We rent robotics kits to schools and clubs, and teachers keep asking for a hand. I'd like a desktop robotic hand, 3D printed and driven by hobby servos, for learning to program and to read analog sensors. We'd build about 100 a year. Kits go out for a few weeks at a time and come back having been twisted, jammed and taken apart, so we must be able to replace any broken piece with hand tools. It's for indoor use only.

It should look and move like an adult's right hand: no more than 240 mm from wrist to middle fingertip, and 125 mm across the palm without the thumb. Each of the five digits has to curl by itself and swing sideways by itself, at least 25 degrees for a finger and 80 for the thumb. A digit should close in under a second and hold 40 g at its tip. Thumb and index finger must be able to pinch. The stand may take up 150 by 160 mm of the desk, loose cords aside, and the hand mustn't be taller than 430 mm with its fingers straight. The whole kit, with its power supply, has to stay under 1.5 kg.

It has to run from the 5 V, 4 A desktop adapters we already stock, which have a 5.5 x 2.5 mm barrel plug, and on the Arduino Mega 2560 boards that the teachers know (101.6 x 53.3 mm). Beginners must be able to work every motion by hand before they write any code, and older students will want to add a sensor or two. I also want one stop control that takes the power off every motor, even when a student's code has hung.

The designer's answer:

**What the brief asks of the drives**

Five digits with two independent motions each make ten drives. The load is 0.04 kg x 9.81 = 0.39 N at a fingertip. On the longest finger it acts 94.5 mm from the knuckle, so the knuckle carries 37 N mm, plus about 15 N mm for the finger's own weight. Students will also stall and twist every joint.

**Decisions**

1. **Curl by line, with the motors in the stand.** A micro servo in each knuckle would lie across the finger. It is 29.7 mm from case floor to spline end, and about 35 mm with a horn and a bearing cheek. Four of those make 140 mm, against 125 allowed. A line needs only 0.8 mm, so the bones can be 14 mm wide.

2. **One line closes a digit and silicone rings open it.** A second line on the same pulley would have to pay out exactly what the first takes in. The front line bows away from a bent joint, so the two would not match. Two rings at each knuckle and one at each other joint do the job. At a knuckle bent 90 degrees they give 2 x 4.7 N x 7 mm = 66 N mm, against 52 from load and finger.

3. **Standard servos for the curl.** A fist takes about 37.5 mm of line. A servo turns 180 degrees at most, so the winding radius must be at least 37.5 / 3.14 = 11.9 mm; it is 12.4. A micro servo's rated 0.06 N m would pull 4.8 N there, and shutting a finger takes about 8. A standard servo pulls 0.3 / 0.0124 = 24 N rated and 74 N stalled.

4. **Friction decides the line's way.** The line turns about 330 degrees on its way to a knuckle. With half of that in PTFE liners, 24 N x e^-(0.06 x 2.9 + 0.15 x 2.9) = 13 N arrives. A knuckle at 90 degrees, with the load pulling it open, needs (66 + 37) / 9.5 mm = 11 N. That is a thin margin, so each line has two liners in the top piece and bends of 8 mm radius in the palm.

5. **The knuckle should bend first.** One line fixes only the sum of three angles, so a finger wraps round what it meets. The line passes the three hinges at 6.9, 5.1 and 4.3 mm when straight, and the knuckle's rings are the least stretched, so the knuckle leads.

6. **Servos on three faces of the stand.** A pulley with its tie lug sweeps 35 mm. Five in a row would take 175 mm, against 160 at most. Two on each side and one in front give 133 mm. The back stays free for a 170-point breadboard. The controller's length sets the base at 112 mm.

7. **Each finger swings on its own pivot, not on a servo shaft.** The line's pull would otherwise bend a micro servo's small output. Here an M3 screw clamps a brass sleeve on an insert in the palm, and the finger root turns on the sleeve. The two strands pass the pivot on either side, so they do not swing the finger. A peg on the servo's crank runs in a slot in the root's tail. The torque ratio is at least (21 - 9.5) / 9.5 = 1.21, which gives 73 N mm rated. A sideways 0.39 N at 117.5 mm needs 46.

8. **The thumb gets a link.** It swings 90 degrees, and a slotted tail like the fingers' reaches at most 2 x arcsin(9.5 / 21) = 54. A 34 mm link joins a 9.5 mm crank to a 10 mm lever and passes at least 0.94 of the servo's torque: 56 N mm, against 25 for the load at 63.5 mm and about 6 for the thumb's own weight.

9. **Twisting ends on plastic, not on gears.** Wings on each root land on blocks of the palm, at 21 degrees either way for a finger and 49 for the thumb. The working ranges end 3 to 9 degrees earlier. Guards cover the moving tails of middle and index finger.

10. **Grip.** Ring, middle and index finger and the thumb carry rounded pads with rubber bands stretched lengthwise round them. The little finger's first two segments are bare; only its tip has a band.

11. **Power and stop.** All ten servos in motion take about 3.3 A of the adapter's 4. Three stalled standard servos would take 3 x 1.5 = 4.5 A, so a breaker drops a relay above 3.8 A. One jammed curl servo takes only 1.5 A, too little to trip it, and can overheat, so each servo has its own resettable fuse on the shield. A curl servo works with up to 0.5 A; its fuse holds 0.5 A and trips at 1 A. A micro servo works with up to 0.23 A and takes 0.7 A when jammed; its fuse holds 0.25 A and trips at 0.5 A. The relay's coil is fed through the stop button, so pressing it cuts all ten servos without any code. The controller has its own fused feed. A separate board carries ten potentiometers, one for each motion.

**Making 100 sets**

- There are 27 different printed shapes, too many to tool for 100 sets a year. They are filament printed, in ABS. The top piece is PETG, because its long flat arms would warp in ABS.
- Bones and fingertips are printed on their palm side, so that fork and tongue run along the layers.
- The palm is a 6 mm plate printed on its back, so that plate and legs run along the layers.
- Pivot sleeves are sawn from 4 mm brass tube.
- The shield and the control board are FR4.
- Bought: servos and horns, controller, adapter, potentiometers, rings, bands, PTFE tube, screws and nuts.

**Leads**

- The micro servos are bought with 400 mm leads, so they can be plugged in before the stand is closed.
- The control board's two bundles have 7-way and 8-way keyed plugs, so they cannot be swapped.
- The leads cross the palm over a comb, with three of the five lines running through it below, and one clamp holds them.

**Assembly and service**

1. Screw the controller into the base and stack the shield on it.
2. Fit servos, horns and pulleys to the frame, then the top piece and its liners.
3. Fit inserts, micro servos and cranks to the palm.
4. Build each digit, set it on its pivot, and fit the thumb link.
5. Bolt the palm between the uprights with four M4 bolts.
6. Thread and tie the lines, lay the leads, and tighten the clamp.
7. Plug the leads into the open shield, set the frame on the base, and drive four screws up through the legs.
8. Fit the control board in its tray and connect it.

A digit comes off with its pivot screw and its line; the thumb's link comes off first.

**Check against the brief**

- Wrist to middle fingertip: 87 + 23 + 40 + 39 + 27 = 216 mm of 240. Met.
- Palm width: about 110 mm of 125. Met.
- Stand: 133 x 141 mm, from front pulley to breadboard, of 150 x 160. Met as drawn; the desk clamp must keep within it too.
- Height: 166 + 216 = 382 mm of 430. Met.
- Mass: estimated at 1.15 kg with adapter and controls but no desk clamp; to be weighed with it.
- Sideways range: 90 degrees for the thumb, 80 asked. Met. A finger's drive gives 30, but the finger gets all of it only when its neighbours have swung aside; between neighbours at rest the middle finger has 11 to 13. Missed for a finger that moves alone. The fingers must stand further apart at rest, on pivots spread within the 125 mm; their angles, and the fist they then make, have to be worked out.
- Closing time: 175 / 300 = 0.58 s without load; to be tested with ramped starts.
- 40 g at a fingertip: 11 N needed in the longest finger's line, 12 to 14 estimated; 9 needed in the thumb's, 11 estimated. To be tested.
- Pinch: within the ranges of thumb and index finger; to be tested.
- Adapter: the jack takes its plug, and ten moving servos and the logic draw 3.3 + 0.16 = 3.5 A of its 4, if the firmware ramps them; to be measured.
- Controller and sensors: the base has the Mega's hole pattern, and inputs A6 to A9 are free. Met.
- Manual control: one knob for each motion, but the knobs work through the firmware; to be tested.
- Stop: the button cuts the relay's coil without any code; to be tested with a hung program.
- Repair with hand tools: met for the mechanical pieces, as each spare palm comes with its inserts already melted in. Screws that form their thread in ABS will wear after many openings; the corner screws, opened whenever a board has to come out, need inserts unless a test clears them. Parts soldered to the boards need an iron, so both boards are stocked complete and swapped whole.
- Twisting and jamming: not shown. What the stops, hinges and lines bear has to be worked out, and a curled finger forced open still loads its servo's gears.

**Trade-offs, of which I accept only the first**

- Only the servos sense position; nothing measures joint angles or touch.
- Fingertips in a fist pass within about 0.5 mm, and those of little and ring finger may graze. Each digit must curl by itself, so this stays open: the new finger spacing must part them.
- Keeping neighbours apart and limiting stall current depend on firmware that has still to be proven. The fuses stand behind it, but they need time to warm up before they trip, and in a warm room a long, hard grip may trip one too, as a curl fuse holds just the 0.5 A that its servo works with. Fuses that hold more when warm must be chosen, and both points tested.
- The stance is narrow: about 9.4 N x 31 / 382 = 0.8 N sideways at the top of a straight finger tips the hand. That is too little for a classroom. A screw clamp, bolted to the base, must hold it to the desk; under 0.35 kg is left for it. Its reach under the desk top and its bolts in the 5 mm floor have to be worked out.

The model that follows has neither the clamp nor the wider finger spacing yet, and the relay and breaker aren't drawn on its shield. I won't release it without them.

design.py (build123d, millimetres) builds the pieces and their assembly, and ends with product, the parts list, where each made piece names the folder of its shop programs. Its other words: bodies: what moves as one, the first standing still; joins: how the copies of a body hold; joints: a tree, each at 0 in the pose drawn; stops: copies that meet at the end of a range; loops: pins that close a linkage; couples: gears, screws, belts and cables; springs: their two ends; cables: drawn only; order: each copy with the way it comes from, and how far; show: about six seconds of the product at work; beside: lies by the product; bends: pressed aside as the other moves; yearly: how many are made in a year; spec: the ratings, loads, sizes and flows of such a product; drives: what moves each axis; tools: tool points with their payload. Part 1 of 3:

FILE: design.py
"""A printed right hand on a servo stand. Five servos curl the digits by tendons, five swing them sideways."""
from collections import defaultdict
from functools import cache
from math import acos, atan2, cos, degrees, hypot, radians, sin, tan

from build123d import *


# ---- Stand: base, servo frame and top piece. Heights are from the table.
STAND_W = 90
STAND_D = 112  # long enough for the controller
CORNER_R = 9
CORNER_INSET, CORNER_SINK = 7, 1.6  # corner screws: from both faces, and below the top
FOOT_D, FOOT_H = 10, 3
FOOT_PITCH = (62, 84)
FLOOR_T, BOSS_D = 5, 6
LEG_W, INNER_R = 13, 3
LEG_WEB = 6  # under the head of the leg screw
FRAME_Z, FRAME_H = 52, 62
FRAME_WALL = 5
SERVO_PAD = (24, 3)  # behind each servo, so that its screws grip over two diameters
POST_W = 15
PANEL_RECESS = 2
RIM_H = 4
SPIGOT_D, SPIGOT_H = 9, 1.6  # these cones locate the frame on the legs and the top piece on the frame
PULLEY_Z = 71
SIDE_SERVO_Y = 20
TOP_Z, TOP_T = FRAME_Z + FRAME_H, 7
TOP_BAR = 8
TOP_WELL = (34, 44)  # the leads drop through it
LEAD_BAR_Y, LEAD_BAR_W = -13, 4  # a bar across the well keeps the leads behind the middle finger's line
TOP_WINDOW = (58, 19)
ARM_SPREAD, ARM_BAR, ARM_ROOT_R = 15, 4, 20
EYE_BOSS_D, EYE_RISE, EYE_FLARE = 8, 3.5, 0.6
INNER_EYE_X, INNER_EYE_Y, INNER_EYE_ENDS, INNER_EYE_CROWN, INNER_EYE_BEND = 30.5, 25.5, (-4, 6), 1, 75
LINER_D, LINER_BORE, LINER_R, LINER_END, LINER_STOP = 2.5, 1.5, 6, 0.5, 1  # PTFE tube lines each eye, up to a shoulder on the pulley's side
LINER_SEAT = LINER_D - 0.1  # the tube is pushed in
WRIST_Z = 166
UPRIGHT_X, UPRIGHT_T = 25, 7
UPRIGHT_FOOT, UPRIGHT_TOP, UPRIGHT_KNEE = 12, 8, 20  # half depths, and how far down the taper runs
WRIST_BOLT_DROPS = (12.5, 32.5)
FIT = 0.3  # play of printed running and sliding fits
LEAD_IN = 0.5

# ---- Standard servo, 55 g: ears on z = 0, output on the z axis, lead at +x
SERVO = dict(length=40.4, width=20, ears=54.5, hole_pitch=(49.5, 10), hole=4.4, up=10, down=26.7, axis=10.1,
             collar=13, collar_h=1.6, gear=10, spline=5.9, teeth=25, spline_h=3.8, screw=3, wire=1.3)
# ---- Micro servo, 13 g
MICRO = dict(length=22.8, width=12.2, ears=32.3, hole_pitch=(27.8, 0), hole=2.1, up=6.8, down=15.9, axis=6.1,
             collar=11.6, collar_h=4, gear=5.6, spline=4.8, teeth=21, spline_h=3, screw=2, wire=1.1)
EAR_T = 2.5
LEAD_RISE = 4  # the lead leaves this far above the floor of the case
LEAD_NOTCH, MICRO_LEAD_NOTCH = (4, 4.4), (3.2, 3.8)  # the lead passes through it as the servo goes in
WINDOW_PLAY = 0.5
HORN_D, HORN_T, HORN_HUB_D, HORN_TOP = 21, 2.5, 9, 16.6  # stock round horn
HORN_SCREW_R = 8
ARM_HORN = dict(hub=7, width=4, thick=1.4, low=11.3, top=14.8)  # stock horn of a micro servo, cut off past its third hole
PULLEY_D, PULLEY_T, PULLEY_H = 30, 9, 18  # PULLEY_H: its middle, above the servo's ears
PULLEY_BORE, PULLEY_SINK = 8, 0.8
GROOVE_D, GROOVE_FLAT, GROOVE_OFF = 24, 1.6, 1  # the floor of the groove lies outward of the middle, clear of the horn's seat
PULLEY_WINDOW_R, PULLEY_WINDOW_W, PULLEY_WINDOW_ARC = 7.5, 3, 50
TIE_LUG_R, TIE_LUG_W, TIE_R = 17.5, 6, 13.2
TIE_LUG_ANGLE = 30  # from the top, the way it winds, with the digit straight
HORN_SCREW_ANGLE = 55  # from the lug

# ---- Palm: x toward the thumb, y up from the wrist, z out of its face
PALM_Y, PALM_T, PALM_EDGE_R = 2, 6, 2.5
PALM_HEEL = 30
PALM_RIGHT = [(PALM_HEEL, 0), (42, 13), (49, 27), (52, 40), (48, 53), (41, 62), (37, 77), (33, 90)]
PALM_TOP = [PALM_RIGHT[-1], (22, 96), (3, 99), (-17, 94), (-28, 88), (-41, 84), (-51, 80), (-56.5, 70)]
PALM_LEFT = [PALM_TOP[-1], (-57.5, 30), (-54, 27), (-45, 26), (-39, 14), (-PALM_HEEL, 0)]
PALM_APRON = 8
INSERT_D = 4  # an M3 heat-set insert carries each pivot screw
SLEEVE_D, SLEEVE_WALL, SLEEVE_L = 4, 0.4, 19  # the screw clamps a brass sleeve on the insert, and the root turns on the sleeve
PALM_LEG_T, PALM_LEG_L, PALM_LEG_H = 8, 43, 10
PALM_HOLES, PALM_HOLE_D = [(-31, 7), (28, 8), (-39, 23)], 3
LEAD_WINDOWS = [(-25, 34, 8.5, 5), (-6, 35, 11.5, 6)]  # x, y, width, height
CLAMP_AT, CLAMP_SIZE, CLAMP_R, CLAMP_SCREW_PITCH = (-13.5, 21), (42, 18, 3), 5, 8
COMB_SIZE, COMB_BOSS_W, COMB_GAP = (42, 14, 9), 6, 1  # tendon comb under the clamp; the gap grips the leads
# Each line crosses the palm in straight runs and wide bends; those of ring finger and thumb come through the plate from the back
WAY_KNEES = {"little": [(-27.5, 19, 6.3)], "ring": [], "middle": [(3, 17, 2.2)], "index": [(3.8, 17, 6)], "thumb": [(26, 22, -6.3), (26, 36.5, 6.5)]}
WAY_R = 8
GUIDE_DROP, GUIDE_L, GUIDE_TOP = 17, 6, 12.5  # one eye beside each servo leads both strands to the root
GUIDE_X = {"little": 10, "ring": 10, "middle": 11, "index": -11}
GUIDE_H = {"little": 8, "ring": 8, "middle": 6, "index": 9.5}  # the index finger's eye lies over the middle finger's, in one post
THUMB_GUIDE_AT, THUMB_GUIDE_SIZE = (26.5, 33), (12, 7)
RING_SLOT = (80, 3)  # how far it runs from the inner eye, and its width
SPREAD_STOP, STOP_R, STOP_H, WING_W = 21, 9, 5.6, 5  # at this swing either way a wing of the root's foot lands on a block of the palm
THUMB_STOP = 49  # the same for the thumb, from the middle of its swing
EAR_NUT_POCKET = (6, 4.2, 1.6)  # in the back, it holds the lock nut of a servo's ear bolt
SERVO_TILT, SERVO_DROP = 6, 21  # each spread servo, from its finger's pivot
THUMB_SERVO_AT = (15, 18)

# ---- Spread drive: a peg on the servo's crank runs in a closed slot in the tail of the finger root
CRANK_R, CRANK_HUB_D, CRANK_ARM_W = 9.5, 14, 7
CRANK_LOW, CRANK_TOP, CRANK_SEAT = 13.4, 17.2, 15.6  # above the servo's ears
SPLINE_PRESS, HORN_PLAY = 0.1, 0.2
PEG_D, PEG_H = 4.4, 4
# Over the thumb's swing the link stands 41 degrees or more off the line of both crank and lever, and 35 or more at the stops
THUMB_LINK_L, THUMB_LEVER_R, THUMB_LEVER_T, THUMB_LEVER_ANGLE = 34, 10, 5.8, 142
THUMB_GAIN = 0.94  # torque at the thumb to torque at its servo: 0.94 at the least, 1.23 at the most
LINK_WINDOW = (23, 3)
LINK_W, LINK_T, LINK_SEAT = 8, 3.4, 22.4  # LINK_SEAT: above the palm's face, so that the link passes over the root and its screw

# ---- Digits: x across, y along, z toward the palm side, the hinge on the x axis
AXIS_H = 12  # hinge axes above the palm's face
ROOT_L, THUMB_ROOT_L = 23, 20
ROOT_FRONT, ROOT_SETBACK, ROOT_BOSS_D, ROOT_FLOAT, PIVOT_SINK = 9, 13, 9, 0.2, 2.2
ROOT_HUB_D, ROOT_HUB_H, ROOT_NECK = 7.2, 2, 3.5  # the floor of a groove round the back of the pivot
ROOT_MOUTH, ROOT_KNEE, ROOT_BEND_R = (4.7, 2.5), (1.5, 8.3), 5  # a tendon bore rises from abreast of the pivot to the top of the nose
ROOT_NOTCH = (3, 7.8)  # there it ends as an open notch: length and floor
TAIL_T, TAIL_L, TAIL_PLAY = 3.3, 19, 3  # the peg slides TAIL_PLAY along its slot
TAIL_END_W, TAIL_END_R = 8, 4  # each tail tapers, so that it clears its neighbours from stop to stop
# A railed guard stands still over the tails of middle and index finger. Its boss is pressed on a longer pivot sleeve, and its leg stands on the servo
GUARD_L, GUARD_LOW, GUARD_T, GUARD_LEG_T = 31, 23.4, 1.6, 2.4  # GUARD_LOW: above the palm's face, over the peg's screw
GUARD_CORNER_R, GUARD_WINDOW, GUARD_GAP = 3, 6, 0.8
RAIL_W, RAIL_H, RAIL_RAMP = 2, 1.6, 4
GUARD_BOSS_D, GUARD_BORE, GUARD_SLEEVE_L = 6.2, SLEEVE_D - 0.05, GUARD_LOW + GUARD_T  # the sleeve ends flush, so that the screw clamps only metal
LONG_FIRST, SHORT_FIRST, LONG_MIDDLE, SHORT_MIDDLE = 40, 30, 39, 30
BONE_W, BONE_BACK, BONE_FRONT, BONE_BEVEL = 14, 6, 8.2, 1.6
KNUCKLE_R, TONGUE_W, SLOT_W, SHOULDER = 5.5, 5, 5.6, 8
HEEL_L, BRIDGE_L, BRIDGE_T, HEEL_R = 4.5, 5, 2, 1  # the heel butts on the anvil of the tongue: the joint stops at straight
ANVIL_GAP = 0.1
LAND_SETBACK = 1.5
GROOVE_W, GROOVE_FLOOR = 6, 3.6
FIRST_LUG_FROM, MIDDLE_LUG_FROM = 8.5, 13
LINE_D, LINE_X, LINE_BORE = 0.8, 5, 2
# The roof of a lug slopes down toward the tip, so that the line's arm shrinks from joint to joint: 6.9, 5.1 and 4.3 with the digit straight
LUG_W, LUG_FLOOR, LUG_ROOF, LUG_ROOF_R = 1.6, 3, (6.8, 4.6), 2
HOOK_BEFORE, HOOK_AFTER, HOOK_PAIR_X = 12.5, 2.5, 4  # posts of the return bands
HOOK_D, HOOK_HEAD_D, HOOK_NECK, HOOK_H = 3.6, 5.2, 1.8, 3.4
# Return bands, silicone rings: bore and wall. Each pulls with the two forces given, its joint straight and fully bent.
# The knuckle leaves its stop first, and is shut before the middle joint bends; the tip curls between the two, or along with the knuckle
RETURN_RINGS = {"knuckle": (11, 1.5),  # two of them: 1.1 and 4.7 N, stretched to 1.2 and 1.9 times their length
                "middle joint": (8, 1.5),  # 3.2 and 7 N, 1.5 and 2.4 times
                "tip joint": (8, 1)}  # 2.4 and 4.9 N, 1.5 and 2.5 times
RETURN_W = 1.5
GRIP_W, GRIP_T, GRIP_STRETCH = 5, 1, 0.1
PAD_AXIS, PAD_PLAY = 0.5, 0.2
FIRST_PAD_R, FIRST_PAD_NOSE_R, FIRST_PAD_DOME, FIRST_PAD_SETBACK, FIRST_PAD_SKIRT = 12, 9.4, 8, 9.5, 2.5
FIRST_PAD_W, FIRST_PAD_CROWN, PAD_EDGE_R, HINGE_WINDOW = 23, 13, 3.5, 5.4  # FIRST_PAD_W: over its two flat flanks
SPINE_FROM, SPINE_NOSE, SPINE_END_T, SPINE_EDGE_R = 12, 2.8, 1.8, 0.9
NOSE_W = SLOT_W - 2 * FIT  # the nose of a spine runs in the next segment's slot
PAD_SCREW_X, PAD_SCREW_SEAT, PAD_SCREW_SETBACK = 9.3, 4, 19.5
STRAP_L, STRAP_W, STRAP_BACK, STRAP_GAP = 22.8, 7, 9.5, 0.4  # the gap lets the screws squeeze the bone
MIDDLE_PAD_R, MIDDLE_PAD_SETBACK, MIDDLE_PAD_SKIRT, MIDDLE_PAD_SHELF, MIDDLE_PAD_CROWN = 11, 8.5, 5, 7, 15
MIDDLE_PAD_LIP = (11.2, 9.2)  # the slope up from the shelf starts with a step, not with a feather edge
SIDE_SCREW_YS, SIDE_SCREW_Z = (11, 18), -2
TIPS = {"Slim": (23, 9.5), "Broad": (27, 11.5)}  # length, radius of the ball
TIP_BASE_R, TIP_AXIS = 8.6, 1.5
TIP_NECK = {"Slim": 3, "Broad": 35}  # the ball runs on so many degrees past its widest
TIP_SLOT_L, TIP_GROOVE, TIP_FLAT = 10, 0.8, 0.6  # the flat lies on the printer's bed
TIP_BAR_AT, TIP_BAR_D = (6.5, 6.1), 2.8  # each strand passes under a round bar close to the hinge
BAND_SLIT_X, BAND_SLIT_W = 4, 1.2  # the grip band goes on through a cranked slit in the heel, which opens this far from the middle, beside the return band
ANCHOR_SETBACK = 1  # the tendon's screw, from the middle of the ball
ANCHORS = {"Slim": (-1, 7, 6.2), "Broad": (-3.5, 8.7, 8.7)}  # its height, and the seats of its head and its nut
ANCHOR_X, ANCHOR_POCKET = 3.5, (4.6, 1.6)  # a pocket on each side takes the spliced eye of a strand

# pivot on the palm, lean toward the thumb, roll of the hinges toward the thumb, segment lengths, turn of the pulley as posed and where the digit is shut,
# sideways range from the pose. The roll keeps the fingers of a fist side by side; a finger is shut when its tip reaches the roots.
# Neighbours swing apart to the ends of their ranges. Swung together, little and ring finger may close up by 12 degrees, ring and middle by 9,
# middle and index by 2 to 4, as they lean; past that the controller takes the neighbour along, as in a living hand
DIGITS = {
    "little": dict(pivot=(-43, 71), lean=-19, roll=0, lengths=(ROOT_L, SHORT_FIRST, SHORT_MIDDLE), tip="Slim", wound=0, shut=167, swing=(-12, 18)),
    "ring": dict(pivot=(-21, 81), lean=-7, roll=-4, lengths=(ROOT_L, LONG_FIRST, SHORT_MIDDLE), tip="Slim", wound=0, shut=175, swing=(-15, 15)),
    "middle": dict(pivot=(0, 87), lean=10, roll=5, lengths=(ROOT_L, LONG_FIRST, LONG_MIDDLE), tip="Broad", wound=28, shut=172, swing=(-15, 15)),
    "index": dict(pivot=(22, 85), lean=19, roll=17, lengths=(ROOT_L, SHORT_FIRST, LONG_MIDDLE), tip="Broad", wound=38, shut=156, swing=(-15, 15)),
    "thumb": dict(pivot=(38, 46), lean=108, roll=-6, lengths=(THUMB_ROOT_L, SHORT_FIRST), tip="Slim", wound=88, shut=114, swing=(-63, 27)),
}
FINGERS = list(DIGITS)[:4]
GUARDED = ("middle", "index")
FINGER_BENDS, THUMB_BENDS = {"knuckle": 90, "middle joint": 90, "tip joint": 80}, {"knuckle": 90, "tip joint": 80}
FINGER_STROKE, THUMB_STROKE = 175, 114  # pulley angle for 37.5 and 24.5 mm of line

# ---- Screws: clearance holes, and pilot holes of the thread-forming ones
CLEAR_M2, CLEAR_M3, CLEAR_M4 = 2.3, 3.3, 4.5
CLEAR_22, CLEAR_29, CLEAR_35 = 2.5, 3.2, 3.9
PILOT_22, PILOT_29, PILOT_35 = 1.75, 2.3, 2.8
HEAD_ROOM_M2, NUT_ROOM_M2, HEAD_ROOM_M3, HEAD_ROOM_35 = 4.6, 4.2, 6.2, 7.2
HINGE_SEATS = (BONE_W / 2, 5.4)  # of a hinge screw's head and of its nut, from the middle of the bone

# ---- Controller and shield, in the coordinates of the Arduino Mega 2560 outline
PITCH, PCB_T, PIN_W, PIN_HOLE = 2.54, 1.6, 0.64, 1
CONTACT_GRIP = 0.04  # sprung contacts close so much tighter than their pins
MEGA_L, MEGA_W, MEGA_Z, MEGA_BACK_Y = 101.6, 53.3, 12, 52
MEGA_HOLES = [(13.97, 2.54), (15.24, 50.8), (90.17, 50.8), (96.52, 2.54)]
SOCKET_H, SOCKET_DEPTH = 8.5, 6
JUMPER_PIN_H = 8  # above their bar: the 8- and 36-pin strips pass through the shield and take the breadboard's jumper wires
# first pin, pins, rows, angle
STACK = {"power": ((27.94, 2.54), 8, 1, 0), "analog low": ((50.8, 2.54), 8, 1, 0), "analog high": ((73.66, 2.54), 8, 1, 0),
         "digital high": ((18.8, 50.8), 10, 1, 0), "digital low": ((45.72, 50.8), 8, 1, 0), "end": ((96.52, 7.62), 18, 2, 90)}
SHIELD_FROM, SHIELD_R = 16, 1.5
SHIELD_Z = MEGA_Z + PCB_T + SOCKET_H + PITCH
SERVO_HEADER_AT, SERVO_HEADER_PITCH = (73, 9.5), 3.81
CONTROL_PINS = {"bend": 7, "spread": 8}  # unlike plugs, so that the two bundles can't be swapped at either end; the eighth way stays empty
CONTROL_HEADERS = {"bend": ((85.9, 23), -90), "spread": ((43, 8.5), 0)}
XH = dict(pitch=2.5, hole=0.95, end=2.45, sides=(-3.4, 2.35), high=7, wall=0.8, floor=1.8, mated=9.8, key=1, play=0.05)  # JST XH, keyed, with a friction lock
PLUG_H = 14
FUSE, FUSE_SETBACK = (3.2, 1.6, 0.8), 5  # size 1206; its middle, from the first pin of its servo's header
JACK_AT = (29.2, 18)
JACK = dict(wide=9, high=11, block=3.5, length=14.5, front=13.7, axis=6.5, mouth=6.4, deep=9.5, pin=2.45)  # 5.5 x 2.5 barrel
JACK_TABS = [(0, 0, 90), (-6, 0, 90), (-3, -4.7, 0)]
DC_PLUG_D, DC_GRIP_D, DC_GRIP_L, RELIEF_L, CORD_D = 5.5, 10, 24, 10, 3.5
ADAPTER_SIZE, ADAPTER_AT = (76, 44, 30), (-175, 120)
BREADBOARD = (47, 35, 9)  # 170 points
BREADBOARD_Z = 84

# ---- Control board with ten potentiometers, in its tray on the table
CONTROL_AT, CONTROL_SIZE, CONTROL_HOLES = (-135, -210), (104, 66), (96, 58)
CONTROL_R, CONTROL_Z, TRAY_FLOOR, TRAY_WALL, TRAY_POST_D = 3, 9, 2, 2, 4
CONTROL_PLUGS = {"spread": (-10, 28), "bend": (16, 28)}
POT_PITCH = (18, 23)
POT = dict(body=(9.8, 12, 6.8), pin_y=7, pin_pitch=2.5, lugs=8.8, lug_hole=(2.1, 1.8), shaft=6, high=22, turn=300)  # 9 mm snap-in type
KNOB_GAIN = {"curl": 0.85, "spread": 2.3}  # degrees of knob to one of the drive
STOP_BUTTON_AT = (-36, -26)
BUTTON = dict(body=8.5, high=8.2, stem=3.3, travel=2.5, pins=(2.5, 5), hole=0.9, cap=7.5, top=14)  # latching push switch, 8.5 x 8.5
SHELF_AT, SHELF_GAP = (10.5, 51), 1.3  # on this shelf of the tray a clamp grips both bundles

# ---- Lines and wires
LINE_GREEN = "#45e0a0 plastic"
# the spare end of each line stands off its knot
SPARE_ENDS = {"little": [(-63, -31, 106), (-60, -31, 136), (-57, -30, 166)], "ring": [(-70, 14, 102), (-84, 22, 110), (-106, 28, 107)],
              "middle": [(-33, -72, 79), (-27, -72, 64), (-35, -72, 42), (-44, -72, 18)], "index": [(66, -40, 95), (80, -36, 94)], "thumb": []}
LEAD_COLOURS = ("#6b3a22 plastic", "#e0402a plastic", "#ff8c2a plastic")  # ground, supply, signal
LEAD_RISERS = {"little": (-26.7, 34), "ring": (-23.3, 34), "middle": (-9.4, 35), "index": (-6, 35), "thumb": (-2.6, 35)}  # where each comes through the palm
LEAD_LANES = {"little": -21.8, "ring": -18.4, "middle": -8.6, "index": -5.2, "thumb": -1.8}  # under the clamp
SERVO_HEADERS = [f"{digit} {motion}" for motion in ("curl", "spread") for digit in DIGITS]
WIRE_D = 1.5
CONTROL_COLOURS = {"bend": ["#e8d060 plastic", "#20b0e0 plastic", "#9a58c0 plastic", "#ff8c2a plastic", "#e02a2a plastic", "#e8d060 plastic", "white plastic"],
                   "spread": ["#e02a2a plastic", "#f0604a plastic", "#9a58c0 plastic", "white plastic", "#e02a2a plastic", "#2468c8 plastic", "#e8d060 plastic"]}

UP = (Align.CENTER, Align.CENTER, Align.MIN)
DOWN = (Align.CENTER, Align.CENTER, Align.MAX)
CORNER_PITCH = (STAND_W - 2 * CORNER_INSET, STAND_D - 2 * CORNER_INSET)
BRIDGE_BACK = BONE_BACK + BRIDGE_T
EYE_H = TOP_T + EYE_RISE  # the lines cross the top piece at this height
PALM = Plane((0, PALM_Y, WRIST_Z), x_dir=(1, 0, 0), z_dir=(0, -1, 0)).location
MEGA = Pos(-MEGA_W / 2, MEGA_BACK_Y, MEGA_Z) * Rot(0, 0, -90)

# face of the frame that carries each bending servo: outward direction, place along that face, way the pulley winds
SEATS = {"little": ((-1, 0), (0, -SIDE_SERVO_Y), -1), "ring": ((-1, 0), (0, SIDE_SERVO_Y), -1), "middle": ((0, -1), (0, 0), 1),
         "index": ((1, 0), (0, -SIDE_SERVO_Y), 1), "thumb": ((1, 0), (0, SIDE_SERVO_Y), 1)}


def seat_plane(digit, z):
    """Where the ears of a bending servo bear: z points out of the frame, x down."""
    (nx, ny), (x, y), _ = SEATS[digit]
    return Plane((x + nx * (STAND_W / 2 - PANEL_RECESS), y + ny * (STAND_D / 2 - PANEL_RECESS), z), x_dir=(0, 0, -1), z_dir=(nx, ny, 0))


def case_middle(servo):
    return servo["axis"] - servo["length"] / 2


def ear_holes(servo):
    along, across = servo["hole_pitch"]
    return sorted({(case_middle(servo) + i * along / 2, k * across / 2) for i in (-1, 1) for k in (-1, 1)})


def spline_top(servo):
    return servo["up"] + servo["collar_h"] + servo["spline_h"]


def pivot_place(digit):
    """On the palm, at a finger's pivot, with -y pointing to its servo."""
    return Pos(*DIGITS[digit]["pivot"]) * Rot(0, 0, -SERVO_TILT)


def swing_stops(digit):
    """On the palm, how a root's wings lie midway between its stops, and the angle to each stop."""
    d = DIGITS[digit]
    if digit == "thumb":
        return Pos(*d["pivot"]) * Rot(0, 0, -d["lean"] - sum(d["swing"]) / 2), THUMB_STOP
    return pivot_place(digit), SPREAD_STOP


def micro_place(digit):
    if digit == "thumb":
        return Pos(*THUMB_SERVO_AT) * Rot(0, 0, -90)
    return pivot_place(digit) * Pos(0, -SERVO_DROP) * Rot(0, 0, 90)


def thumb_linkage():
    """The lever's pin, the crank's pin, and the angles of crank and link, on the palm."""
    (px, py), (sx, sy) = DIGITS["thumb"]["pivot"], THUMB_SERVO_AT
    lever = (px + THUMB_LEVER_R * cos(radians(THUMB_LEVER_ANGLE)), py + THUMB_LEVER_R * sin(radians(THUMB_LEVER_ANGLE)))
    span = hypot(lever[0] - sx, lever[1] - sy)
    turn = atan2(lever[1] - sy, lever[0] - sx) - acos((CRANK_R**2 + span**2 - THUMB_LINK_L**2) / (2 * CRANK_R * span))
    pin = (sx + CRANK_R * cos(turn), sy + CRANK_R * sin(turn))
    return lever, pin, degrees(turn), degrees(atan2(pin[1] - lever[1], pin[0] - lever[0]))


def header_pins(pins, rows=1, pitch=PITCH):
    return [(k * pitch, r * pitch) for k in range(pins) for r in range(rows)]


def control_pins(bundle):
    return header_pins(CONTROL_PINS[bundle], 1, XH["pitch"])


def header_place(at, angle):
    return Pos(*at) * Rot(0, 0, angle)


def servo_header_place(k):
    return Pos(SERVO_HEADER_AT[0], SERVO_HEADER_AT[1] + k * SERVO_HEADER_PITCH)


def pot_place(row, k):
    """On the control board; the far row spreads the digits and the near row curls them."""
    return Pos((k - 2) * POT_PITCH[0], (0.5 - row) * POT_PITCH[1])


def window_lead_in(servo):
    """The chamfer round the mouth of a servo's window."""
    with BuildPart() as mouth:
        with BuildSketch():
            with Locations((case_middle(servo), 0)):
                Rectangle(servo["length"] + WINDOW_PLAY + 2 * LEAD_IN, servo["width"] + WINDOW_PLAY + 2 * LEAD_IN)
        extrude(amount=-2 * LEAD_IN, taper=45)
    return mouth.part


def bent_rod(corners, radius, d, bore=0):
    """A rod or tube along a row of points, with each corner rounded."""
    with BuildPart() as rod:
        with BuildLine() as path:
            FilletPolyline(*corners, radius=radius)
        with BuildSketch(Plane(corners[0], z_dir=Vector(corners[1]) - Vector(corners[0]))):
            Circle(d / 2)
            if bore:
                Circle(bore / 2, mode=Mode.SUBTRACT)
        sweep(path=path.wire())
    return rod.part


# ======== Stand

def make_base():
    height = FRAME_Z - FOOT_H
    bosses = [MEGA * Pos(u, v, -MEGA_Z) for u, v in MEGA_HOLES]
    with BuildPart() as base:
        with BuildSketch():
            RectangleRounded(STAND_W, STAND_D, CORNER_R)
        extrude(amount=FLOOR_T)
        with BuildSketch():
            with GridLocations(STAND_W, STAND_D, 2, 2):
                RectangleRounded(2 * LEG_W, 2 * LEG_W, INNER_R)
            RectangleRounded(STAND_W, STAND_D, CORNER_R, mode=Mode.INTERSECT)
        extrude(amount=height)
        chamfer(base.edges().group_by(Axis.Z)[0], LEAD_IN)
        with Locations((0, 0, height)), GridLocations(*CORNER_PITCH, 2, 2):
            Cone(SPIGOT_D / 2, SPIGOT_D / 2 - SPIGOT_H, SPIGOT_H, align=UP)
        with GridLocations(*CORNER_PITCH, 2, 2):
            Cylinder(HEAD_ROOM_35 / 2, height - LEG_WEB, align=UP, mode=Mode.SUBTRACT)
            Cylinder(CLEAR_35 / 2, height + SPIGOT_H, align=UP, mode=Mode.SUBTRACT)
        with Locations(*bosses):  # hole pattern of the Arduino Mega 2560
            Cylinder(BOSS_D / 2, MEGA_Z - FOOT_H, align=UP)
            Cylinder(PILOT_22 / 2, MEGA_Z - FOOT_H, align=UP, mode=Mode.SUBTRACT)
    return base.part


def make_servo_frame():
    outer_w, outer_d = STAND_W - 2 * PANEL_RECESS, STAND_D - 2 * PANEL_RECESS
    with BuildPart() as frame:
        with BuildSketch():
            RectangleRounded(outer_w, outer_d, CORNER_R)
            RectangleRounded(outer_w - 2 * FRAME_WALL, outer_d - 2 * FRAME_WALL, INNER_R, mode=Mode.SUBTRACT)
        extrude(amount=FRAME_H)
        with BuildSketch():  # corner posts
            with GridLocations(STAND_W, STAND_D, 2, 2):
                RectangleRounded(2 * POST_W, 2 * POST_W, INNER_R)
            RectangleRounded(STAND_W, STAND_D, CORNER_R, mode=Mode.INTERSECT)
        extrude(amount=FRAME_H)
        with BuildSketch():  # rim
            RectangleRounded(STAND_W, STAND_D, CORNER_R)
            RectangleRounded(outer_w - FRAME_WALL, outer_d - FRAME_WALL, CORNER_R, mode=Mode.SUBTRACT)
        extrude(amount=RIM_H)
        for digit in SEATS:  # window and hole pattern of a standard servo
            seat = seat_plane(digit, PULLEY_Z - FRAME_Z)
            with BuildSketch(seat_plane(digit, FRAME_H / 2).offset(-FRAME_WALL)):
                Rectangle(FRAME_H, SERVO_PAD[0])
            extrude(amount=-SERVO_PAD[1])
            with BuildSketch(seat):
                with Locations((case_middle(SERVO), 0)):
                    Rectangle(SERVO["length"] + WINDOW_PLAY, SERVO["width"] + WINDOW_PLAY)
                with Locations((SERVO["axis"], 0)):
                    Rectangle(*LEAD_NOTCH)
                with Locations(*ear_holes(SERVO)):
                    Circle(PILOT_35 / 2)
            extrude(amount=-FRAME_WALL - SERVO_PAD[1], mode=Mode.SUBTRACT)
            with Locations(seat):
                add(window_lead_in(SERVO), mode=Mode.SUBTRACT)
            with BuildSketch(seat):
                with Locations((case_middle(SERVO), 0)):
                    Rectangle(FRAME_H, SERVO["width"] + 2 * WINDOW_PLAY)
            extrude(amount=PANEL_RECESS, mode=Mode.SUBTRACT)  # the rim makes room for the lower ear
        with Locations((0, 0, FRAME_H)), GridLocations(*CORNER_PITCH, 2, 2):
            Cone(SPIGOT_D / 2, SPIGOT_D / 2 - SPIGOT_H, SPIGOT_H, align=UP)
        with GridLocations(*CORNER_PITCH, 2, 2):
            Cone((SPIGOT_D + FIT) / 2, 1, (SPIGOT_D + FIT) / 2 - 1, align=UP, mode=Mode.SUBTRACT)
            Cylinder(PILOT_35 / 2, FRAME_H + SPIGOT_H, align=UP, mode=Mode.SUBTRACT)
    return frame.part


def outer_eye(digit):
    """On the underside of the top piece, over that digit's pulley, with x pointing outward."""
    seat = seat_plane(digit, 0)
    return Location(Plane(seat.origin + seat.z_dir * PULLEY_H, x_dir=seat.z_dir, z_dir=(0, 0, 1)))


def inner_eye(digit):
    """On the top piece, where the line turns up toward the palm, with x pointing to the outer eye."""
    (nx, ny), (x, y), _ = SEATS[digit]
    return Location(Plane((x + nx * INNER_EYE_X, y + ny * INNER_EYE_Y, EYE_H), x_dir=(nx, ny, 0), z_dir=(0, 0, 1)))


def guide_place(digit):
    return pivot_place(digit) * Pos(GUIDE_X[digit], -GUIDE_DROP)


def palm_way(digit):
    """The corners of a line's way, on the palm, from its inner eye to the pivot of its digit."""
    eye = PALM.inverse() * Pos(0, 0, TOP_Z) * inner_eye(digit)
    guide = [(guide_place(digit) * Pos(0, 0, GUIDE_H[digit])).position] if digit in FINGERS else []
    return [eye.position, *map(Vector, WAY_KNEES[digit]), *guide, Vector(*DIGITS[digit]["pivot"], AXIS_H + ROOT_MOUTH[1])]


def liner_places(digit):
    """The corners of a line's outer and inner liner, on the top piece; the inner one is tilted toward the palm."""
    aim = (inner_eye(digit).inverse() * Pos(0, 0, -TOP_Z) * PALM * Pos(palm_way(digit)[1])).position
    return outer_eye(digit) * Pos(GROOVE_OFF, 0, EYE_H), inner_eye(digit) * Rot(-degrees(atan2(aim.Y, aim.Z)), 0, 0)


def outer_liner_way():
    return [(0, 0, 2 * LINER_STOP - EYE_H), (0, 0, 0), (-LINER_R - LINER_END, 0, 0)]


def inner_liner_way(more=0):
    leg = INNER_EYE_ENDS[1] - LINER_STOP
    return [(leg, 0, 0), (0, 0, 0), Vector(-leg - LINER_END - more, 0, 0).rotate(Axis.Y, INNER_EYE_BEND)]


def make_outer_liner():
    return bent_rod(outer_liner_way(), LINER_R, LINER_D, LINER_BORE)


def make_inner_liner():
    return bent_rod(inner_liner_way(), LINER_R, LINER_D, LINER_BORE)


def make_top_piece():
    rise = WRIST_Z - TOP_Z
    arms = [outer_eye(d) for d in SEATS]
    reach = PULLEY_H - PANEL_RECESS
    with BuildPart() as top:
        with BuildSketch() as plan:
            RectangleRounded(STAND_W, STAND_D, CORNER_R)
            RectangleRounded(*TOP_WELL, INNER_R, mode=Mode.SUBTRACT)
            with Locations((0, LEAD_BAR_Y)):
                Rectangle(TOP_WELL[0], LEAD_BAR_W)
            with GridLocations(0, STAND_D - 2 * TOP_BAR - TOP_WINDOW[1], 1, 2):
                RectangleRounded(*TOP_WINDOW, INNER_R, mode=Mode.SUBTRACT)
            with Locations(*arms):  # a V of two struts carries each outer eye
                Polygon((-reach - 1, -ARM_SPREAD - ARM_BAR), (0, -EYE_BOSS_D / 2 + 1), (0, EYE_BOSS_D / 2 - 1), (-reach - 1, ARM_SPREAD + ARM_BAR), align=None)
                Polygon((-reach, -ARM_SPREAD + ARM_BAR), (-EYE_BOSS_D / 2 - 1, 0), (-reach, ARM_SPREAD - ARM_BAR), align=None, mode=Mode.SUBTRACT)
            fillet([v for v in plan.vertices() if abs(v.Y + STAND_D / 2) < FIT and ARM_SPREAD < abs(v.X) < ARM_SPREAD + ARM_BAR], ARM_ROOT_R)
        extrude(amount=TOP_T)
        with Locations(*arms):
            Cylinder(EYE_BOSS_D / 2, EYE_H, align=UP)
        with Locations(*arms), Locations(Pos(GROOVE_OFF, 0) * Rot(180, 0, 0)):
            CounterSinkHole(LINE_BORE / 2, LINE_BORE / 2 + EYE_FLARE, 3 * LINER_STOP)
        for digit in SEATS:
            eye, (outer, inner) = Plane(inner_eye(digit) * Rot(0, 90, 0)), liner_places(digit)
            with BuildSketch(eye.offset(INNER_EYE_ENDS[0])):
                with Locations((-INNER_EYE_CROWN, 0)):
                    Circle(EYE_BOSS_D / 2)
                    Rectangle(EYE_H + INNER_EYE_CROWN, EYE_BOSS_D, align=(Align.MIN, Align.CENTER))
            extrude(amount=INNER_EYE_ENDS[1] - INNER_EYE_ENDS[0])
            with Locations(eye.offset(INNER_EYE_ENDS[1])):
                Hole(LINE_BORE / 2, LINER_STOP + FIT)
            with Locations(outer):
                add(bent_rod(outer_liner_way(), LINER_R, LINER_SEAT), mode=Mode.SUBTRACT)
            with Locations(inner):
                add(bent_rod(inner_liner_way(LINER_D), LINER_R, LINER_SEAT), mode=Mode.SUBTRACT)
        for x in (UPRIGHT_X, -UPRIGHT_X - UPRIGHT_T):
            with BuildSketch(Plane.YZ.offset(x)):
                Polygon((-UPRIGHT_FOOT, TOP_T), (UPRIGHT_FOOT, TOP_T), (UPRIGHT_FOOT, rise - UPRIGHT_KNEE), (UPRIGHT_TOP, rise),
                        (-UPRIGHT_TOP, rise), (-UPRIGHT_FOOT, rise - UPRIGHT_KNEE), align=None)
                with Locations(*[(0, rise - drop) for drop in WRIST_BOLT_DROPS]):
                    Circle(CLEAR_M4 / 2, mode=Mode.SUBTRACT)
            extrude(amount=UPRIGHT_T)
        chamfer(top.edges().group_by(Axis.Z)[-1].filter_by(Axis.Y), LEAD_IN)
        with GridLocations(*CORNER_PITCH, 2, 2):
            Cone((SPIGOT_D + FIT) / 2, 1, (SPIGOT_D + FIT) / 2 - 1, align=UP, mode=Mode.SUBTRACT)
            Cylinder(CLEAR_35 / 2, TOP_T, align=UP, mode=Mode.SUBTRACT)
        with Locations((0, 0, TOP_T)), GridLocations(*CORNER_PITCH, 2, 2):
            Hole(HEAD_ROOM_35 / 2, CORNER_SINK)
    return top.part


def make_pulley():
    """z = 0 is its middle, and the lug for the line points along x."""
    rim, root, half, seat = PULLEY_D / 2, GROOVE_D / 2, PULLEY_T / 2, HORN_TOP - PULLEY_H
    low, high = GROOVE_OFF - GROOVE_FLAT / 2, GROOVE_OFF + GROOVE_FLAT / 2
    mouth = rim - root - low
    with BuildPart() as pulley:
        with BuildSketch(Plane.XZ):
            Polygon((PULLEY_BORE / 2, seat), ((HORN_D + FIT) / 2, seat), ((HORN_D + FIT) / 2, -half + LEAD_IN), ((HORN_D + FIT) / 2 + LEAD_IN, -half),
                    (rim, -half), (rim, -mouth), (root, low), (root, high), (rim, mouth), (rim, half - LEAD_IN), (rim - LEAD_IN, half),
                    (PULLEY_BORE / 2, half), align=None)
        revolve(axis=Axis.Z)
        with BuildSketch():
            with Locations((TIE_LUG_R, 0)):
                RectangleRounded(TIE_LUG_R - root + 0.7, TIE_LUG_W, 1, align=(Align.MAX, Align.CENTER))
        extrude(amount=half, both=True)
        with Locations(Pos(TIE_R, 0, GROOVE_OFF) * Rot(90, 0, 0)):
            Cylinder(LINE_BORE / 2, TIE_LUG_W, mode=Mode.SUBTRACT)  # the line is knotted through it
        with Locations((0, 0, half)), PolarLocations(HORN_SCREW_R, 2, HORN_SCREW_ANGLE):
            CounterBoreHole(CLEAR_22 / 2, HEAD_ROOM_M2 / 2, PULLEY_SINK)
        with BuildSketch(Plane.XY.offset(half)):  # two curved windows show the horn's spare holes
            for middle in (HORN_SCREW_ANGLE + 90, HORN_SCREW_ANGLE + 270):
                with BuildLine(mode=Mode.PRIVATE) as arc:
                    CenterArc((0, 0), PULLEY_WINDOW_R, middle - PULLEY_WINDOW_ARC / 2, PULLEY_WINDOW_ARC)
                SlotArc(arc.edge(), PULLEY_WINDOW_W)
        extrude(amount=-PULLEY_T, mode=Mode.SUBTRACT)
    return pulley.part


# ======== Palm

def make_palm():
    leg_out = UPRIGHT_X - FIT / 2
    beside = (MICRO["width"] + WINDOW_PLAY) / 2
    eye, guide, _ = palm_way("ring")
    with BuildPart() as palm:
        with BuildSketch():
            with BuildLine():
                Spline(*PALM_RIGHT)
                Spline(*PALM_TOP)
                Polyline(*PALM_LEFT[:4])
                Spline(*PALM_LEFT[3:])
                Polyline(PALM_LEFT[-1], (-leg_out, 0), (-leg_out, -PALM_APRON), (leg_out, -PALM_APRON), (leg_out, 0), PALM_RIGHT[0])
            make_face()
        extrude(amount=PALM_T, dir=(0, 0, -1))
        fillet([e for e in palm.edges().group_by(Axis.Z)[-1].filter_by(GeomType.BSPLINE) if e.bounding_box().min.Y < 1], PALM_EDGE_R)  # along both sides of the heel
        for x in (leg_out - PALM_LEG_T, -leg_out):  # legs, between the uprights
            with BuildSketch(Plane.YZ.offset(x)):
                Polygon((-PALM_LEG_L, -PALM_T), (-PALM_APRON / 2, -PALM_T), (-PALM_APRON / 2, 0), (-PALM_APRON - 1, PALM_LEG_H), (-PALM_LEG_L, PALM_LEG_H), align=None)
                with Locations(*[(-drop, PALM_Y) for drop in WRIST_BOLT_DROPS]):
                    Circle(CLEAR_M4 / 2, mode=Mode.SUBTRACT)
            extrude(amount=PALM_LEG_T, dir=(1, 0, 0))
        chamfer(palm.edges().group_by(Axis.Y)[0].filter_by(Axis.Z), 2 * LEAD_IN)
        with BuildSketch():  # the comb: tendons run through it, leads over it
            with Locations(CLAMP_AT):
                RectangleRounded(*COMB_SIZE[:2], 1)
        extrude(amount=COMB_SIZE[2])
        with Locations(CLAMP_AT):
            Box(COMB_BOSS_W, CLAMP_SIZE[1] - 1, COMB_SIZE[2] + COMB_GAP, align=UP)
        with Locations((*CLAMP_AT, COMB_SIZE[2] + COMB_GAP)), GridLocations(0, CLAMP_SCREW_PITCH, 1, 2):
            Hole(PILOT_29 / 2)
        with BuildSketch():
            with Locations(*[micro_place(d) for d in DIGITS]):  # window and hole pattern of a micro servo
                with Locations((case_middle(MICRO), 0)):
                    Rectangle(MICRO["length"] + WINDOW_PLAY, MICRO["width"] + WINDOW_PLAY)
                with Locations(*ear_holes(MICRO)):
                    Circle(CLEAR_M2 / 2)
                with Locations(ear_holes(MICRO)[-1]):
                    Rectangle(CLEAR_M2, CLEAR_M2, align=(Align.MAX, Align.CENTER))
                with Locations((MICRO["axis"], 0)):
                    Rectangle(*MICRO_LEAD_NOTCH)
            with Locations(*[d["pivot"] for d in DIGITS.values()]):
                Circle(INSERT_D / 2)
            with Locations(*PALM_HOLES):
                Circle(PALM_HOLE_D / 2)
            for x, y, width, height in LEAD_WINDOWS:
                with Locations((x, y)):
                    RectangleRounded(width, height, 1.5)
        extrude(amount=-PALM_T, mode=Mode.SUBTRACT)
        with Locations(*[micro_place(d) for d in DIGITS]):
            add(window_lead_in(MICRO), mode=Mode.SUBTRACT)
        with Locations(*[micro_place(d) * Pos(x, y, -PALM_T) for d in DIGITS for x, y in ear_holes(MICRO)]):
            Box(*EAR_NUT_POCKET, align=UP, mode=Mode.SUBTRACT)
        with BuildSketch(Plane.XY.offset(-2 * LEAD_IN)):  # the posts of the guides
            for digit in FINGERS[:-1]:
                with Locations(guide_place(digit) * Pos(0, -1)):
                    RectangleRounded(2 * (GUIDE_X[digit] - beside) - 0.1, GUIDE_L, LEAD_IN)
            with Locations(THUMB_GUIDE_AT):
                SlotOverall(*THUMB_GUIDE_SIZE, rotation=90)
        extrude(amount=GUIDE_TOP + 2 * LEAD_IN)
        for digit in DIGITS:
            middle, stop = swing_stops(digit)
            with BuildSketch(Plane(middle)):  # the block behind the root's foot
                Circle(STOP_R)
                Circle(ROOT_BOSS_D / 2 + FIT, mode=Mode.SUBTRACT)
                with Locations(Rot(0, 0, stop), Rot(0, 0, -stop)), Locations((0, -WING_W / 2)):
                    Rectangle(3 * STOP_R, 2 * STOP_R, align=(Align.CENTER, Align.MIN), mode=Mode.SUBTRACT)
            extrude(amount=STOP_H)
        for digit in DIGITS:
            add(bent_rod(palm_way(digit), WAY_R, LINE_BORE), mode=Mode.SUBTRACT)
        with Locations(Plane(eye, x_dir=guide - eye, y_dir=Vector(0, 0, 1).cross(guide - eye)).offset(RING_SLOT[1] / 2)):  # open to the back
            Box(*RING_SLOT, 2 * PALM_T, align=(Align.MIN, Align.CENTER, Align.MAX), mode=Mode.SUBTRACT)
        with Locations(*[d["pivot"] for d in DIGITS.values()]):
            CounterSinkHole(INSERT_D / 2, INSERT_D / 2 + FIT, LEAD_IN, 90)
    return palm.part


def make_cable_clamp():
    with BuildPart() as clamp:
        with BuildSketch():
            RectangleRounded(*CLAMP_SIZE[:2], CLAMP_R)
            with GridLocations(0, CLAMP_SCREW_PITCH, 1, 2):
                Circle(CLEAR_29 / 2, mode=Mode.SUBTRACT)
        extrude(amount=CLAMP_SIZE[2])
        fillet(clamp.faces().sort_by(Axis.Z)[-1].outer_wire().edges(), 1)
    return clamp.part


def peg():
    """It stands on z = 0; a screw down its middle takes the side load."""
    with BuildPart() as part:
        Cylinder(PEG_D / 2, PEG_H, align=UP)
        chamfer(part.edges().sort_by(Axis.Z)[-1], 0.3)
    return part.part


def arm_horn_outline(play):
    with BuildSketch() as outline:
        Circle((ARM_HORN["hub"] + play) / 2)
        SlotCenterPoint((CRANK_R / 2, 0), (CRANK_R, 0), ARM_HORN["width"] + play)
    return outline.sketch


def crank(peg_seat):
    """z = 0 is its underside; a pocket there keys it to the stock horn of a micro servo."""
    height = CRANK_TOP - CRANK_LOW
    with BuildPart() as part:
        with BuildSketch():
            Circle(CRANK_HUB_D / 2)
            SlotCenterPoint((CRANK_R / 2, 0), (CRANK_R, 0), CRANK_ARM_W)
        extrude(amount=height)
        fillet(part.edges().group_by(Axis.Z)[-1], 1)
        with Locations((CRANK_R, 0)):
            Cylinder(CRANK_ARM_W / 2 - 0.2, peg_seat - CRANK_LOW, align=UP)
        with Locations((CRANK_R, 0, peg_seat - CRANK_LOW)):
            add(peg())
        with Locations((CRANK_R, 0, peg_seat - CRANK_LOW + PEG_H)):
            Hole(PILOT_22 / 2)
        extrude(arm_horn_outline(HORN_PLAY), amount=ARM_HORN["thick"], mode=Mode.SUBTRACT)
        with Locations((0, 0, height)):
            CounterBoreHole(CLEAR_M2 / 2, HEAD_ROOM_M2 / 2, CRANK_TOP - CRANK_SEAT)
    return part.part


def make_finger_crank():
    return crank(CRANK_TOP)


def make_thumb_crank():
    return crank(LINK_SEAT)


def make_sleeve(length):
    with BuildPart() as sleeve:
        Cylinder(SLEEVE_D / 2, length, align=UP)
        Hole(SLEEVE_D / 2 - SLEEVE_WALL)
    return sleeve.part


def make_tail_guard():
    """The pivot is the z axis; z = 0 is its underside. It keeps a grasped thing off the tail and the crank."""
    half, leg = BONE_W / 2, GUARD_LOW - MICRO["up"]
    with BuildPart() as guard:
        with BuildSketch(Plane.YZ.offset(-half), Plane.YZ.offset(half - RAIL_W)) as rail:
            Polygon((-GUARD_L, GUARD_T), (RAIL_RAMP, GUARD_T), (0, GUARD_T + RAIL_H), (-GUARD_L, GUARD_T + RAIL_H), align=None)
            fillet(rail.vertices().group_by(Axis.Y)[-1], RAIL_W / 2)
        extrude(amount=RAIL_W)
        with BuildSketch() as plan:
            Rectangle(BONE_W, GUARD_L, align=(Align.CENTER, Align.MAX))
            fillet(plan.vertices().group_by(Axis.Y)[0], GUARD_CORNER_R)
            Circle(half)
        extrude(amount=GUARD_T)
        with Locations((0, -GUARD_L)):
            Box(MICRO["width"], GUARD_LEG_T, leg, align=(Align.CENTER, Align.MIN, Align.MAX))
        extrude(plan.sketch, amount=GUARD_LOW, both=True, mode=Mode.INTERSECT)
        with Locations((0, -GUARD_L, -leg)):  # the leg straddles the cover of the servo's gears, so that the guard can't turn
            Box(MICRO["gear"], 2 * GUARD_LEG_T, MICRO["collar_h"] + LEAD_IN, align=UP, mode=Mode.SUBTRACT)
        Cylinder(GUARD_BOSS_D / 2, GUARD_LOW - SLEEVE_L, align=DOWN)  # it keeps the root down, as a screw's head does on the others
        with Locations(Plane((0, 0, SLEEVE_L - GUARD_LOW), z_dir=(0, 0, -1))):
            CounterSinkHole(GUARD_BORE / 2, GUARD_BORE / 2 + FIT, counter_sink_angle=90)
        with Locations((0, CRANK_R - SERVO_DROP, GUARD_T)):  # over the peg's screw
            Hole(GUARD_WINDOW / 2)
    return guard.part


def make_thumb_link():
    with BuildPart() as link:
        with BuildSketch():
            with Locations((THUMB_LINK_L / 2, 0)):
                SlotCenterToCenter(THUMB_LINK_L, LINK_W)
                SlotOverall(*LINK_WINDOW, mode=Mode.SUBTRACT)
                with GridLocations(THUMB_LINK_L, 0, 2, 1):
                    Circle((PEG_D + FIT) / 2, mode=Mode.SUBTRACT)
        extrude(amount=LINK_T)
        chamfer(link.faces().sort_by(Axis.Z)[-1].outer_wire().edges(), LEAD_IN)
        chamfer([e for e in link.edges().group_by(Axis.Z)[0].filter_by(GeomType.CIRCLE) if e.is_closed], FIT)
    return link.part


# ======== Digits

@cache
def hook():
    """A post on the back of a segment, with a mushroom head that keeps the return band on."""
    neck, head = HOOK_D / 2, HOOK_HEAD_D / 2
    with BuildPart() as part:
        with BuildSketch(Plane.XZ):
            Polygon((0, -BRIDGE_BACK), (0, -BRIDGE_BACK - HOOK_H), (head, -BRIDGE_BACK - HOOK_H), (head, -BRIDGE_BACK - HOOK_NECK - head + neck),
                    (neck, -BRIDGE_BACK - HOOK_NECK), (neck, -BRIDGE_BACK), align=None)
        revolve(axis=Axis.Z)
    return part.part

@cache
def tongue(reach):
    """It ends round the hinge at the origin; the heel of the next segment clears the land on its back and stops on the anvil behind it."""
    face, land = -HEEL_L - ANVIL_GAP, FIT - BONE_BACK
    with BuildPart() as part:
        with BuildSketch(Plane.YZ):
            Circle(KNUCKLE_R)
            Polygon((-reach, -BONE_BACK), (face, -BONE_BACK), (face, land), (-LAND_SETBACK, land), (0, -KNUCKLE_R + 1), (0, KNUCKLE_R), (-reach, KNUCKLE_R), align=None)
            Circle(CLEAR_M2 / 2, mode=Mode.SUBTRACT)
        extrude(amount=TONGUE_W / 2, both=True)
        chamfer([e for e in part.edges().filter_by(GeomType.CIRCLE) if e.radius < KNUCKLE_R / 2], FIT)
        with BuildSketch(Plane.YZ) as anvil:
            with Locations((face, -BONE_BACK)):
                Rectangle(HOOK_BEFORE + HOOK_HEAD_D / 2 + face, BRIDGE_T, align=Align.MAX)
            fillet(anvil.vertices().group_by(Axis.X)[-1].sort_by(Axis.Y)[0], HEEL_R)  # the return band rides over this edge
        extrude(amount=BONE_W / 2, both=True)
    return part.part


@cache
def heel():
    """The back of a fork: it bridges the slot."""
    with BuildPart() as part:
        with BuildSketch(Plane.YZ):
            with Locations((-HEEL_L, -BRIDGE_BACK)):
                Rectangle(HEEL_L + BRIDGE_L, BRIDGE_BACK - 3, align=(Align.MIN, Align.MIN))
        extrude(amount=BONE_W / 2, both=True)
        fillet(part.edges().filter_by(Axis.X).group_by(Axis.Z)[0], HEEL_R)
    return part.part


def bone_section(play):
    half, front = BONE_W / 2 + play, BONE_FRONT
    with BuildSketch(Plane.XZ) as section:
        Polygon((-half, -20), (half, -20), (half, front - BONE_BEVEL + play), (half - BONE_BEVEL - play, front + play), (-half + BONE_BEVEL + play, front + play),
                (-half, front - BONE_BEVEL + play), align=None)
    return section.sketch


def tendon_slits(end, roof):
    """Two slits in the palm side of a segment, from before its hinge to y = end; the tendon runs under the roof that bridges each."""
    with BuildPart() as slits:
        with BuildSketch(Plane.YZ.offset(-LINE_X), Plane.YZ.offset(LINE_X)) as way:
            with Locations((end, LUG_FLOOR)):
                Rectangle(end + SHOULDER, BONE_W, align=(Align.MAX, Align.MIN))
            fillet(way.vertices().group_by(Axis.X)[-1].sort_by(Axis.Y)[0], LUG_ROOF_R)
            add(roof, mode=Mode.SUBTRACT)
        extrude(amount=LUG_W / 2, both=True)
    return slits.part


def bone(length, lug_from, hooks, pilots):
    """A fork at the origin, a tongue at y = length, and two lugs on the palm side through which the tendon runs."""
    end = length - SHOULDER
    with BuildSketch() as roof:
        Polygon((lug_from + LEAD_IN, LUG_ROOF[0]), (end, LUG_ROOF[1]), (end, BONE_W), (lug_from + LEAD_IN, BONE_W), align=None)
        fillet(roof.vertices().sort_by(Axis.Y)[:2], LUG_ROOF_R)
    with BuildPart() as part:
        with BuildSketch(Plane.YZ):
            Circle(KNUCKLE_R)
            Polygon((0, -BONE_BACK), (end, -BONE_BACK), (end, BONE_FRONT), (lug_from + 1, BONE_FRONT), (lug_from, KNUCKLE_R), (0, KNUCKLE_R), align=None)
        extrude(amount=BONE_W / 2, both=True)
        extrude(bone_section(0), amount=length, both=True, mode=Mode.INTERSECT)
        add(heel())
        with BuildSketch(Plane.YZ):  # slot for the tongue before it
            Polygon((-SHOULDER, -BONE_BACK), (SHOULDER, -BONE_BACK), (SHOULDER + FIT, -2), (SPINE_FROM, GROOVE_FLOOR), (SPINE_FROM, BONE_FRONT), (-SHOULDER, BONE_FRONT), align=None)
        extrude(amount=SLOT_W / 2, both=True, mode=Mode.SUBTRACT)
        with Locations((0, length)):
            add(tongue(SHOULDER))
        with Locations((0, KNUCKLE_R, GROOVE_FLOOR)):  # groove for the pad's spine and grip band
            Box(GROOVE_W, length, BONE_FRONT, align=(Align.CENTER, Align.MIN, Align.MIN), mode=Mode.SUBTRACT)
        add(screw_and_nut_room(*HINGE_SEATS), mode=Mode.SUBTRACT)
        with Locations(*[(x, HOOK_AFTER) for x in hooks], (0, length - HOOK_BEFORE)):
            add(hook())
        add(tendon_slits(length, roof.sketch), mode=Mode.SUBTRACT)
        with BuildSketch(Plane.YZ):
            Circle(CLEAR_M2 / 2)
            for y in pilots:
                with Locations((y, SIDE_SCREW_Z)):
                    Circle(PILOT_22 / 2)
        extrude(amount=BONE_W, both=True, mode=Mode.SUBTRACT)
    return part.part


def make_long_first_bone():
    return bone(LONG_FIRST, FIRST_LUG_FROM, (-HOOK_PAIR_X, HOOK_PAIR_X), ())


def make_short_first_bone():
    return bone(SHORT_FIRST, FIRST_LUG_FROM, (-HOOK_PAIR_X, HOOK_PAIR_X), ())


def make_long_middle_bone():
    return bone(LONG_MIDDLE, MIDDLE_LUG_FROM, (0,), SIDE_SCREW_YS)


def make_short_middle_bone():
    return bone(SHORT_MIDDLE, MIDDLE_LUG_FROM, (0,), SIDE_SCREW_YS)


def knuckle_place(digit):
    """In a root: the hinge of its knuckle. A rolled one is raised, so that its lower band post clears the palm."""
    roll = DIGITS[digit]["roll"]
    return Pos(0, DIGITS[digit]["lengths"][0], HOOK_PAIR_X * sin(radians(abs(roll)))) * Rot(0, roll, 0)


def root_bore(digit, side):
    """A tendon bore in a root: its mouth abreast of the pivot, its knee, and a point past the nose."""
    knee = knuckle_place(digit) * Pos(side * LINE_X, -ROOT_SETBACK - ROOT_KNEE[0], ROOT_KNEE[1])
    return Vector(side * ROOT_MOUTH[0], 0, ROOT_MOUTH[1]), knee.position, (knee * Pos(0, ROOT_BEND_R)).position


def root(digit):
    """The pivot is the z axis; z = 0 is the level of the hinges."""
    length, lean, knuckle = DIGITS[digit]["lengths"][0], DIGITS[digit]["lean"], knuckle_place(digit)
    half, hub, foot = BONE_W / 2, ROOT_HUB_D / 2, AXIS_H - BONE_BACK - ROOT_FLOAT
    tail = Plane.XY.rotated((0, 0, lean + THUMB_LEVER_ANGLE - 270 if digit == "thumb" else lean - SERVO_TILT))
    with BuildPart() as part:
        with BuildSketch(Plane.XY.offset(-BONE_BACK)):
            Circle(half)
            Rectangle(BONE_W, ROOT_NECK, align=(Align.CENTER, Align.MIN))
        extrude(amount=BONE_BACK + ROOT_FRONT)
        with Locations(knuckle), Locations((0, -length, -BONE_BACK)):  # the nose, and a ledge over the anvil
            Box(BONE_W, length - ROOT_SETBACK, BONE_BACK + ROOT_FRONT, align=(Align.CENTER, Align.MIN, Align.MIN))
            Box(BONE_W, length - HOOK_BEFORE + HOOK_HEAD_D / 2, 3, align=(Align.CENTER, Align.MIN, Align.MIN))
        with BuildSketch(Plane.XZ):  # the strands pass the pivot on either side, so that their pull doesn't swing the digit
            with Locations((0, ROOT_MOUTH[1])):
                flank = ROOT_HUB_H / 2 + half - hub + LEAD_IN
                Polygon((hub, ROOT_HUB_H / 2), (hub, -ROOT_HUB_H / 2), (half + LEAD_IN, -flank), (half + LEAD_IN, flank), align=None)
        revolve(axis=Axis((0, 0, 0), (0, 0, -1)), revolution_arc=180, mode=Mode.SUBTRACT)
        if digit == "thumb":  # a lever for the link
            with BuildSketch(tail.offset(ROOT_FRONT)):
                SlotCenterPoint((0, -THUMB_LEVER_R / 2), (0, -THUMB_LEVER_R), CRANK_ARM_W)
            extrude(amount=-THUMB_LEVER_T)
            with Locations(tail), Locations((0, -THUMB_LEVER_R, LINK_SEAT - AXIS_H)):
                Cylinder(CRANK_ARM_W / 2, LINK_SEAT - AXIS_H - ROOT_FRONT, align=DOWN)
                add(peg())
                with Locations((0, 0, PEG_H)):
                    Hole(PILOT_22 / 2)
        else:  # a slotted tail for the crank's peg
            with BuildSketch(tail.offset(ROOT_FRONT)) as plate:
                Polygon((half, 0), (-half, 0), (-TAIL_END_W / 2, -TAIL_L), (TAIL_END_W / 2, -TAIL_L), align=None)
                fillet(plate.vertices().group_by(Axis.Y)[0], TAIL_END_R)
                with Locations((0, CRANK_R - SERVO_DROP + (FIT - TAIL_PLAY) / 2)):
                    SlotCenterToCenter(TAIL_PLAY, PEG_D + FIT, rotation=90, mode=Mode.SUBTRACT)
            extrude(amount=-TAIL_T)
        with BuildSketch((tail if digit in FINGERS else Plane.XY).offset(-BONE_BACK)):  # the foot, with two wings that stop the swing
            Rectangle(2 * STOP_R, WING_W)
            Circle(STOP_R - FIT, mode=Mode.INTERSECT)
            Circle(ROOT_BOSS_D / 2)
        extrude(amount=-foot)
        with Locations(knuckle):
            add(tongue(ROOT_SETBACK + 1))
            with Locations((0, -HOOK_BEFORE)), GridLocations(2 * HOOK_PAIR_X, 0, 2, 1):
                add(hook())
        with Locations((0, 0, ROOT_FRONT)):
            CounterBoreHole((SLEEVE_D + FIT) / 2, (GUARD_BOSS_D + 2 * FIT if digit in GUARDED else HEAD_ROOM_M3) / 2, PIVOT_SINK)
        if digit in GUARDED:
            with Locations((0, 0, GUARD_LOW - GUARD_GAP - AXIS_H)):  # a rolled nose is cut back under the guard
                Cylinder(half + GUARD_GAP, ROOT_FRONT, align=UP, mode=Mode.SUBTRACT)
        for side in (-1, 1):
            mouth, knee, end = root_bore(digit, side)
            rise = (knee - mouth).normalized()
            add(bent_rod((mouth - rise * LINE_D, knee, end), ROOT_BEND_R, LINE_BORE), mode=Mode.SUBTRACT)
            with Locations(Plane(mouth - rise * LINE_D, z_dir=rise)):
                Cone(LINE_BORE / 2 + LEAD_IN, LINE_BORE / 2 - FIT, 2 * LINE_BORE, align=UP, mode=Mode.SUBTRACT)
        with Locations(knuckle), Locations((0, -ROOT_SETBACK, ROOT_NOTCH[1])), GridLocations(2 * LINE_X, 0, 2, 1):
            Box(LUG_W, 2 * ROOT_NOTCH[0], ROOT_FRONT, align=UP, mode=Mode.SUBTRACT)
    return part.part


def make_little_root():
    return root("little")


def make_ring_root():
    return root("ring")


def make_middle_root():
    return root("middle")


def make_index_root():
    return root("index")


def make_thumb_root():
    return root("thumb")


@cache
def pad_spine(length, radius, crown, setback):
    """The middle of a pad, seen from the side: the grip band is stretched round it. Its nose carries the band on over the next hinge."""
    low, high, nose = GROOVE_FLOOR + GRIP_T + PAD_PLAY, PAD_AXIS + radius - GRIP_T / 2, length + SPINE_NOSE
    with BuildSketch() as spine:
        Polygon((SPINE_FROM, low), (nose, low), (nose, low + SPINE_END_T), (length - setback - GRIP_T, high), (crown, high), (SPINE_FROM, low + SPINE_END_T), align=None)
        fillet(spine.vertices(), SPINE_EDGE_R)
    return spine.sketch
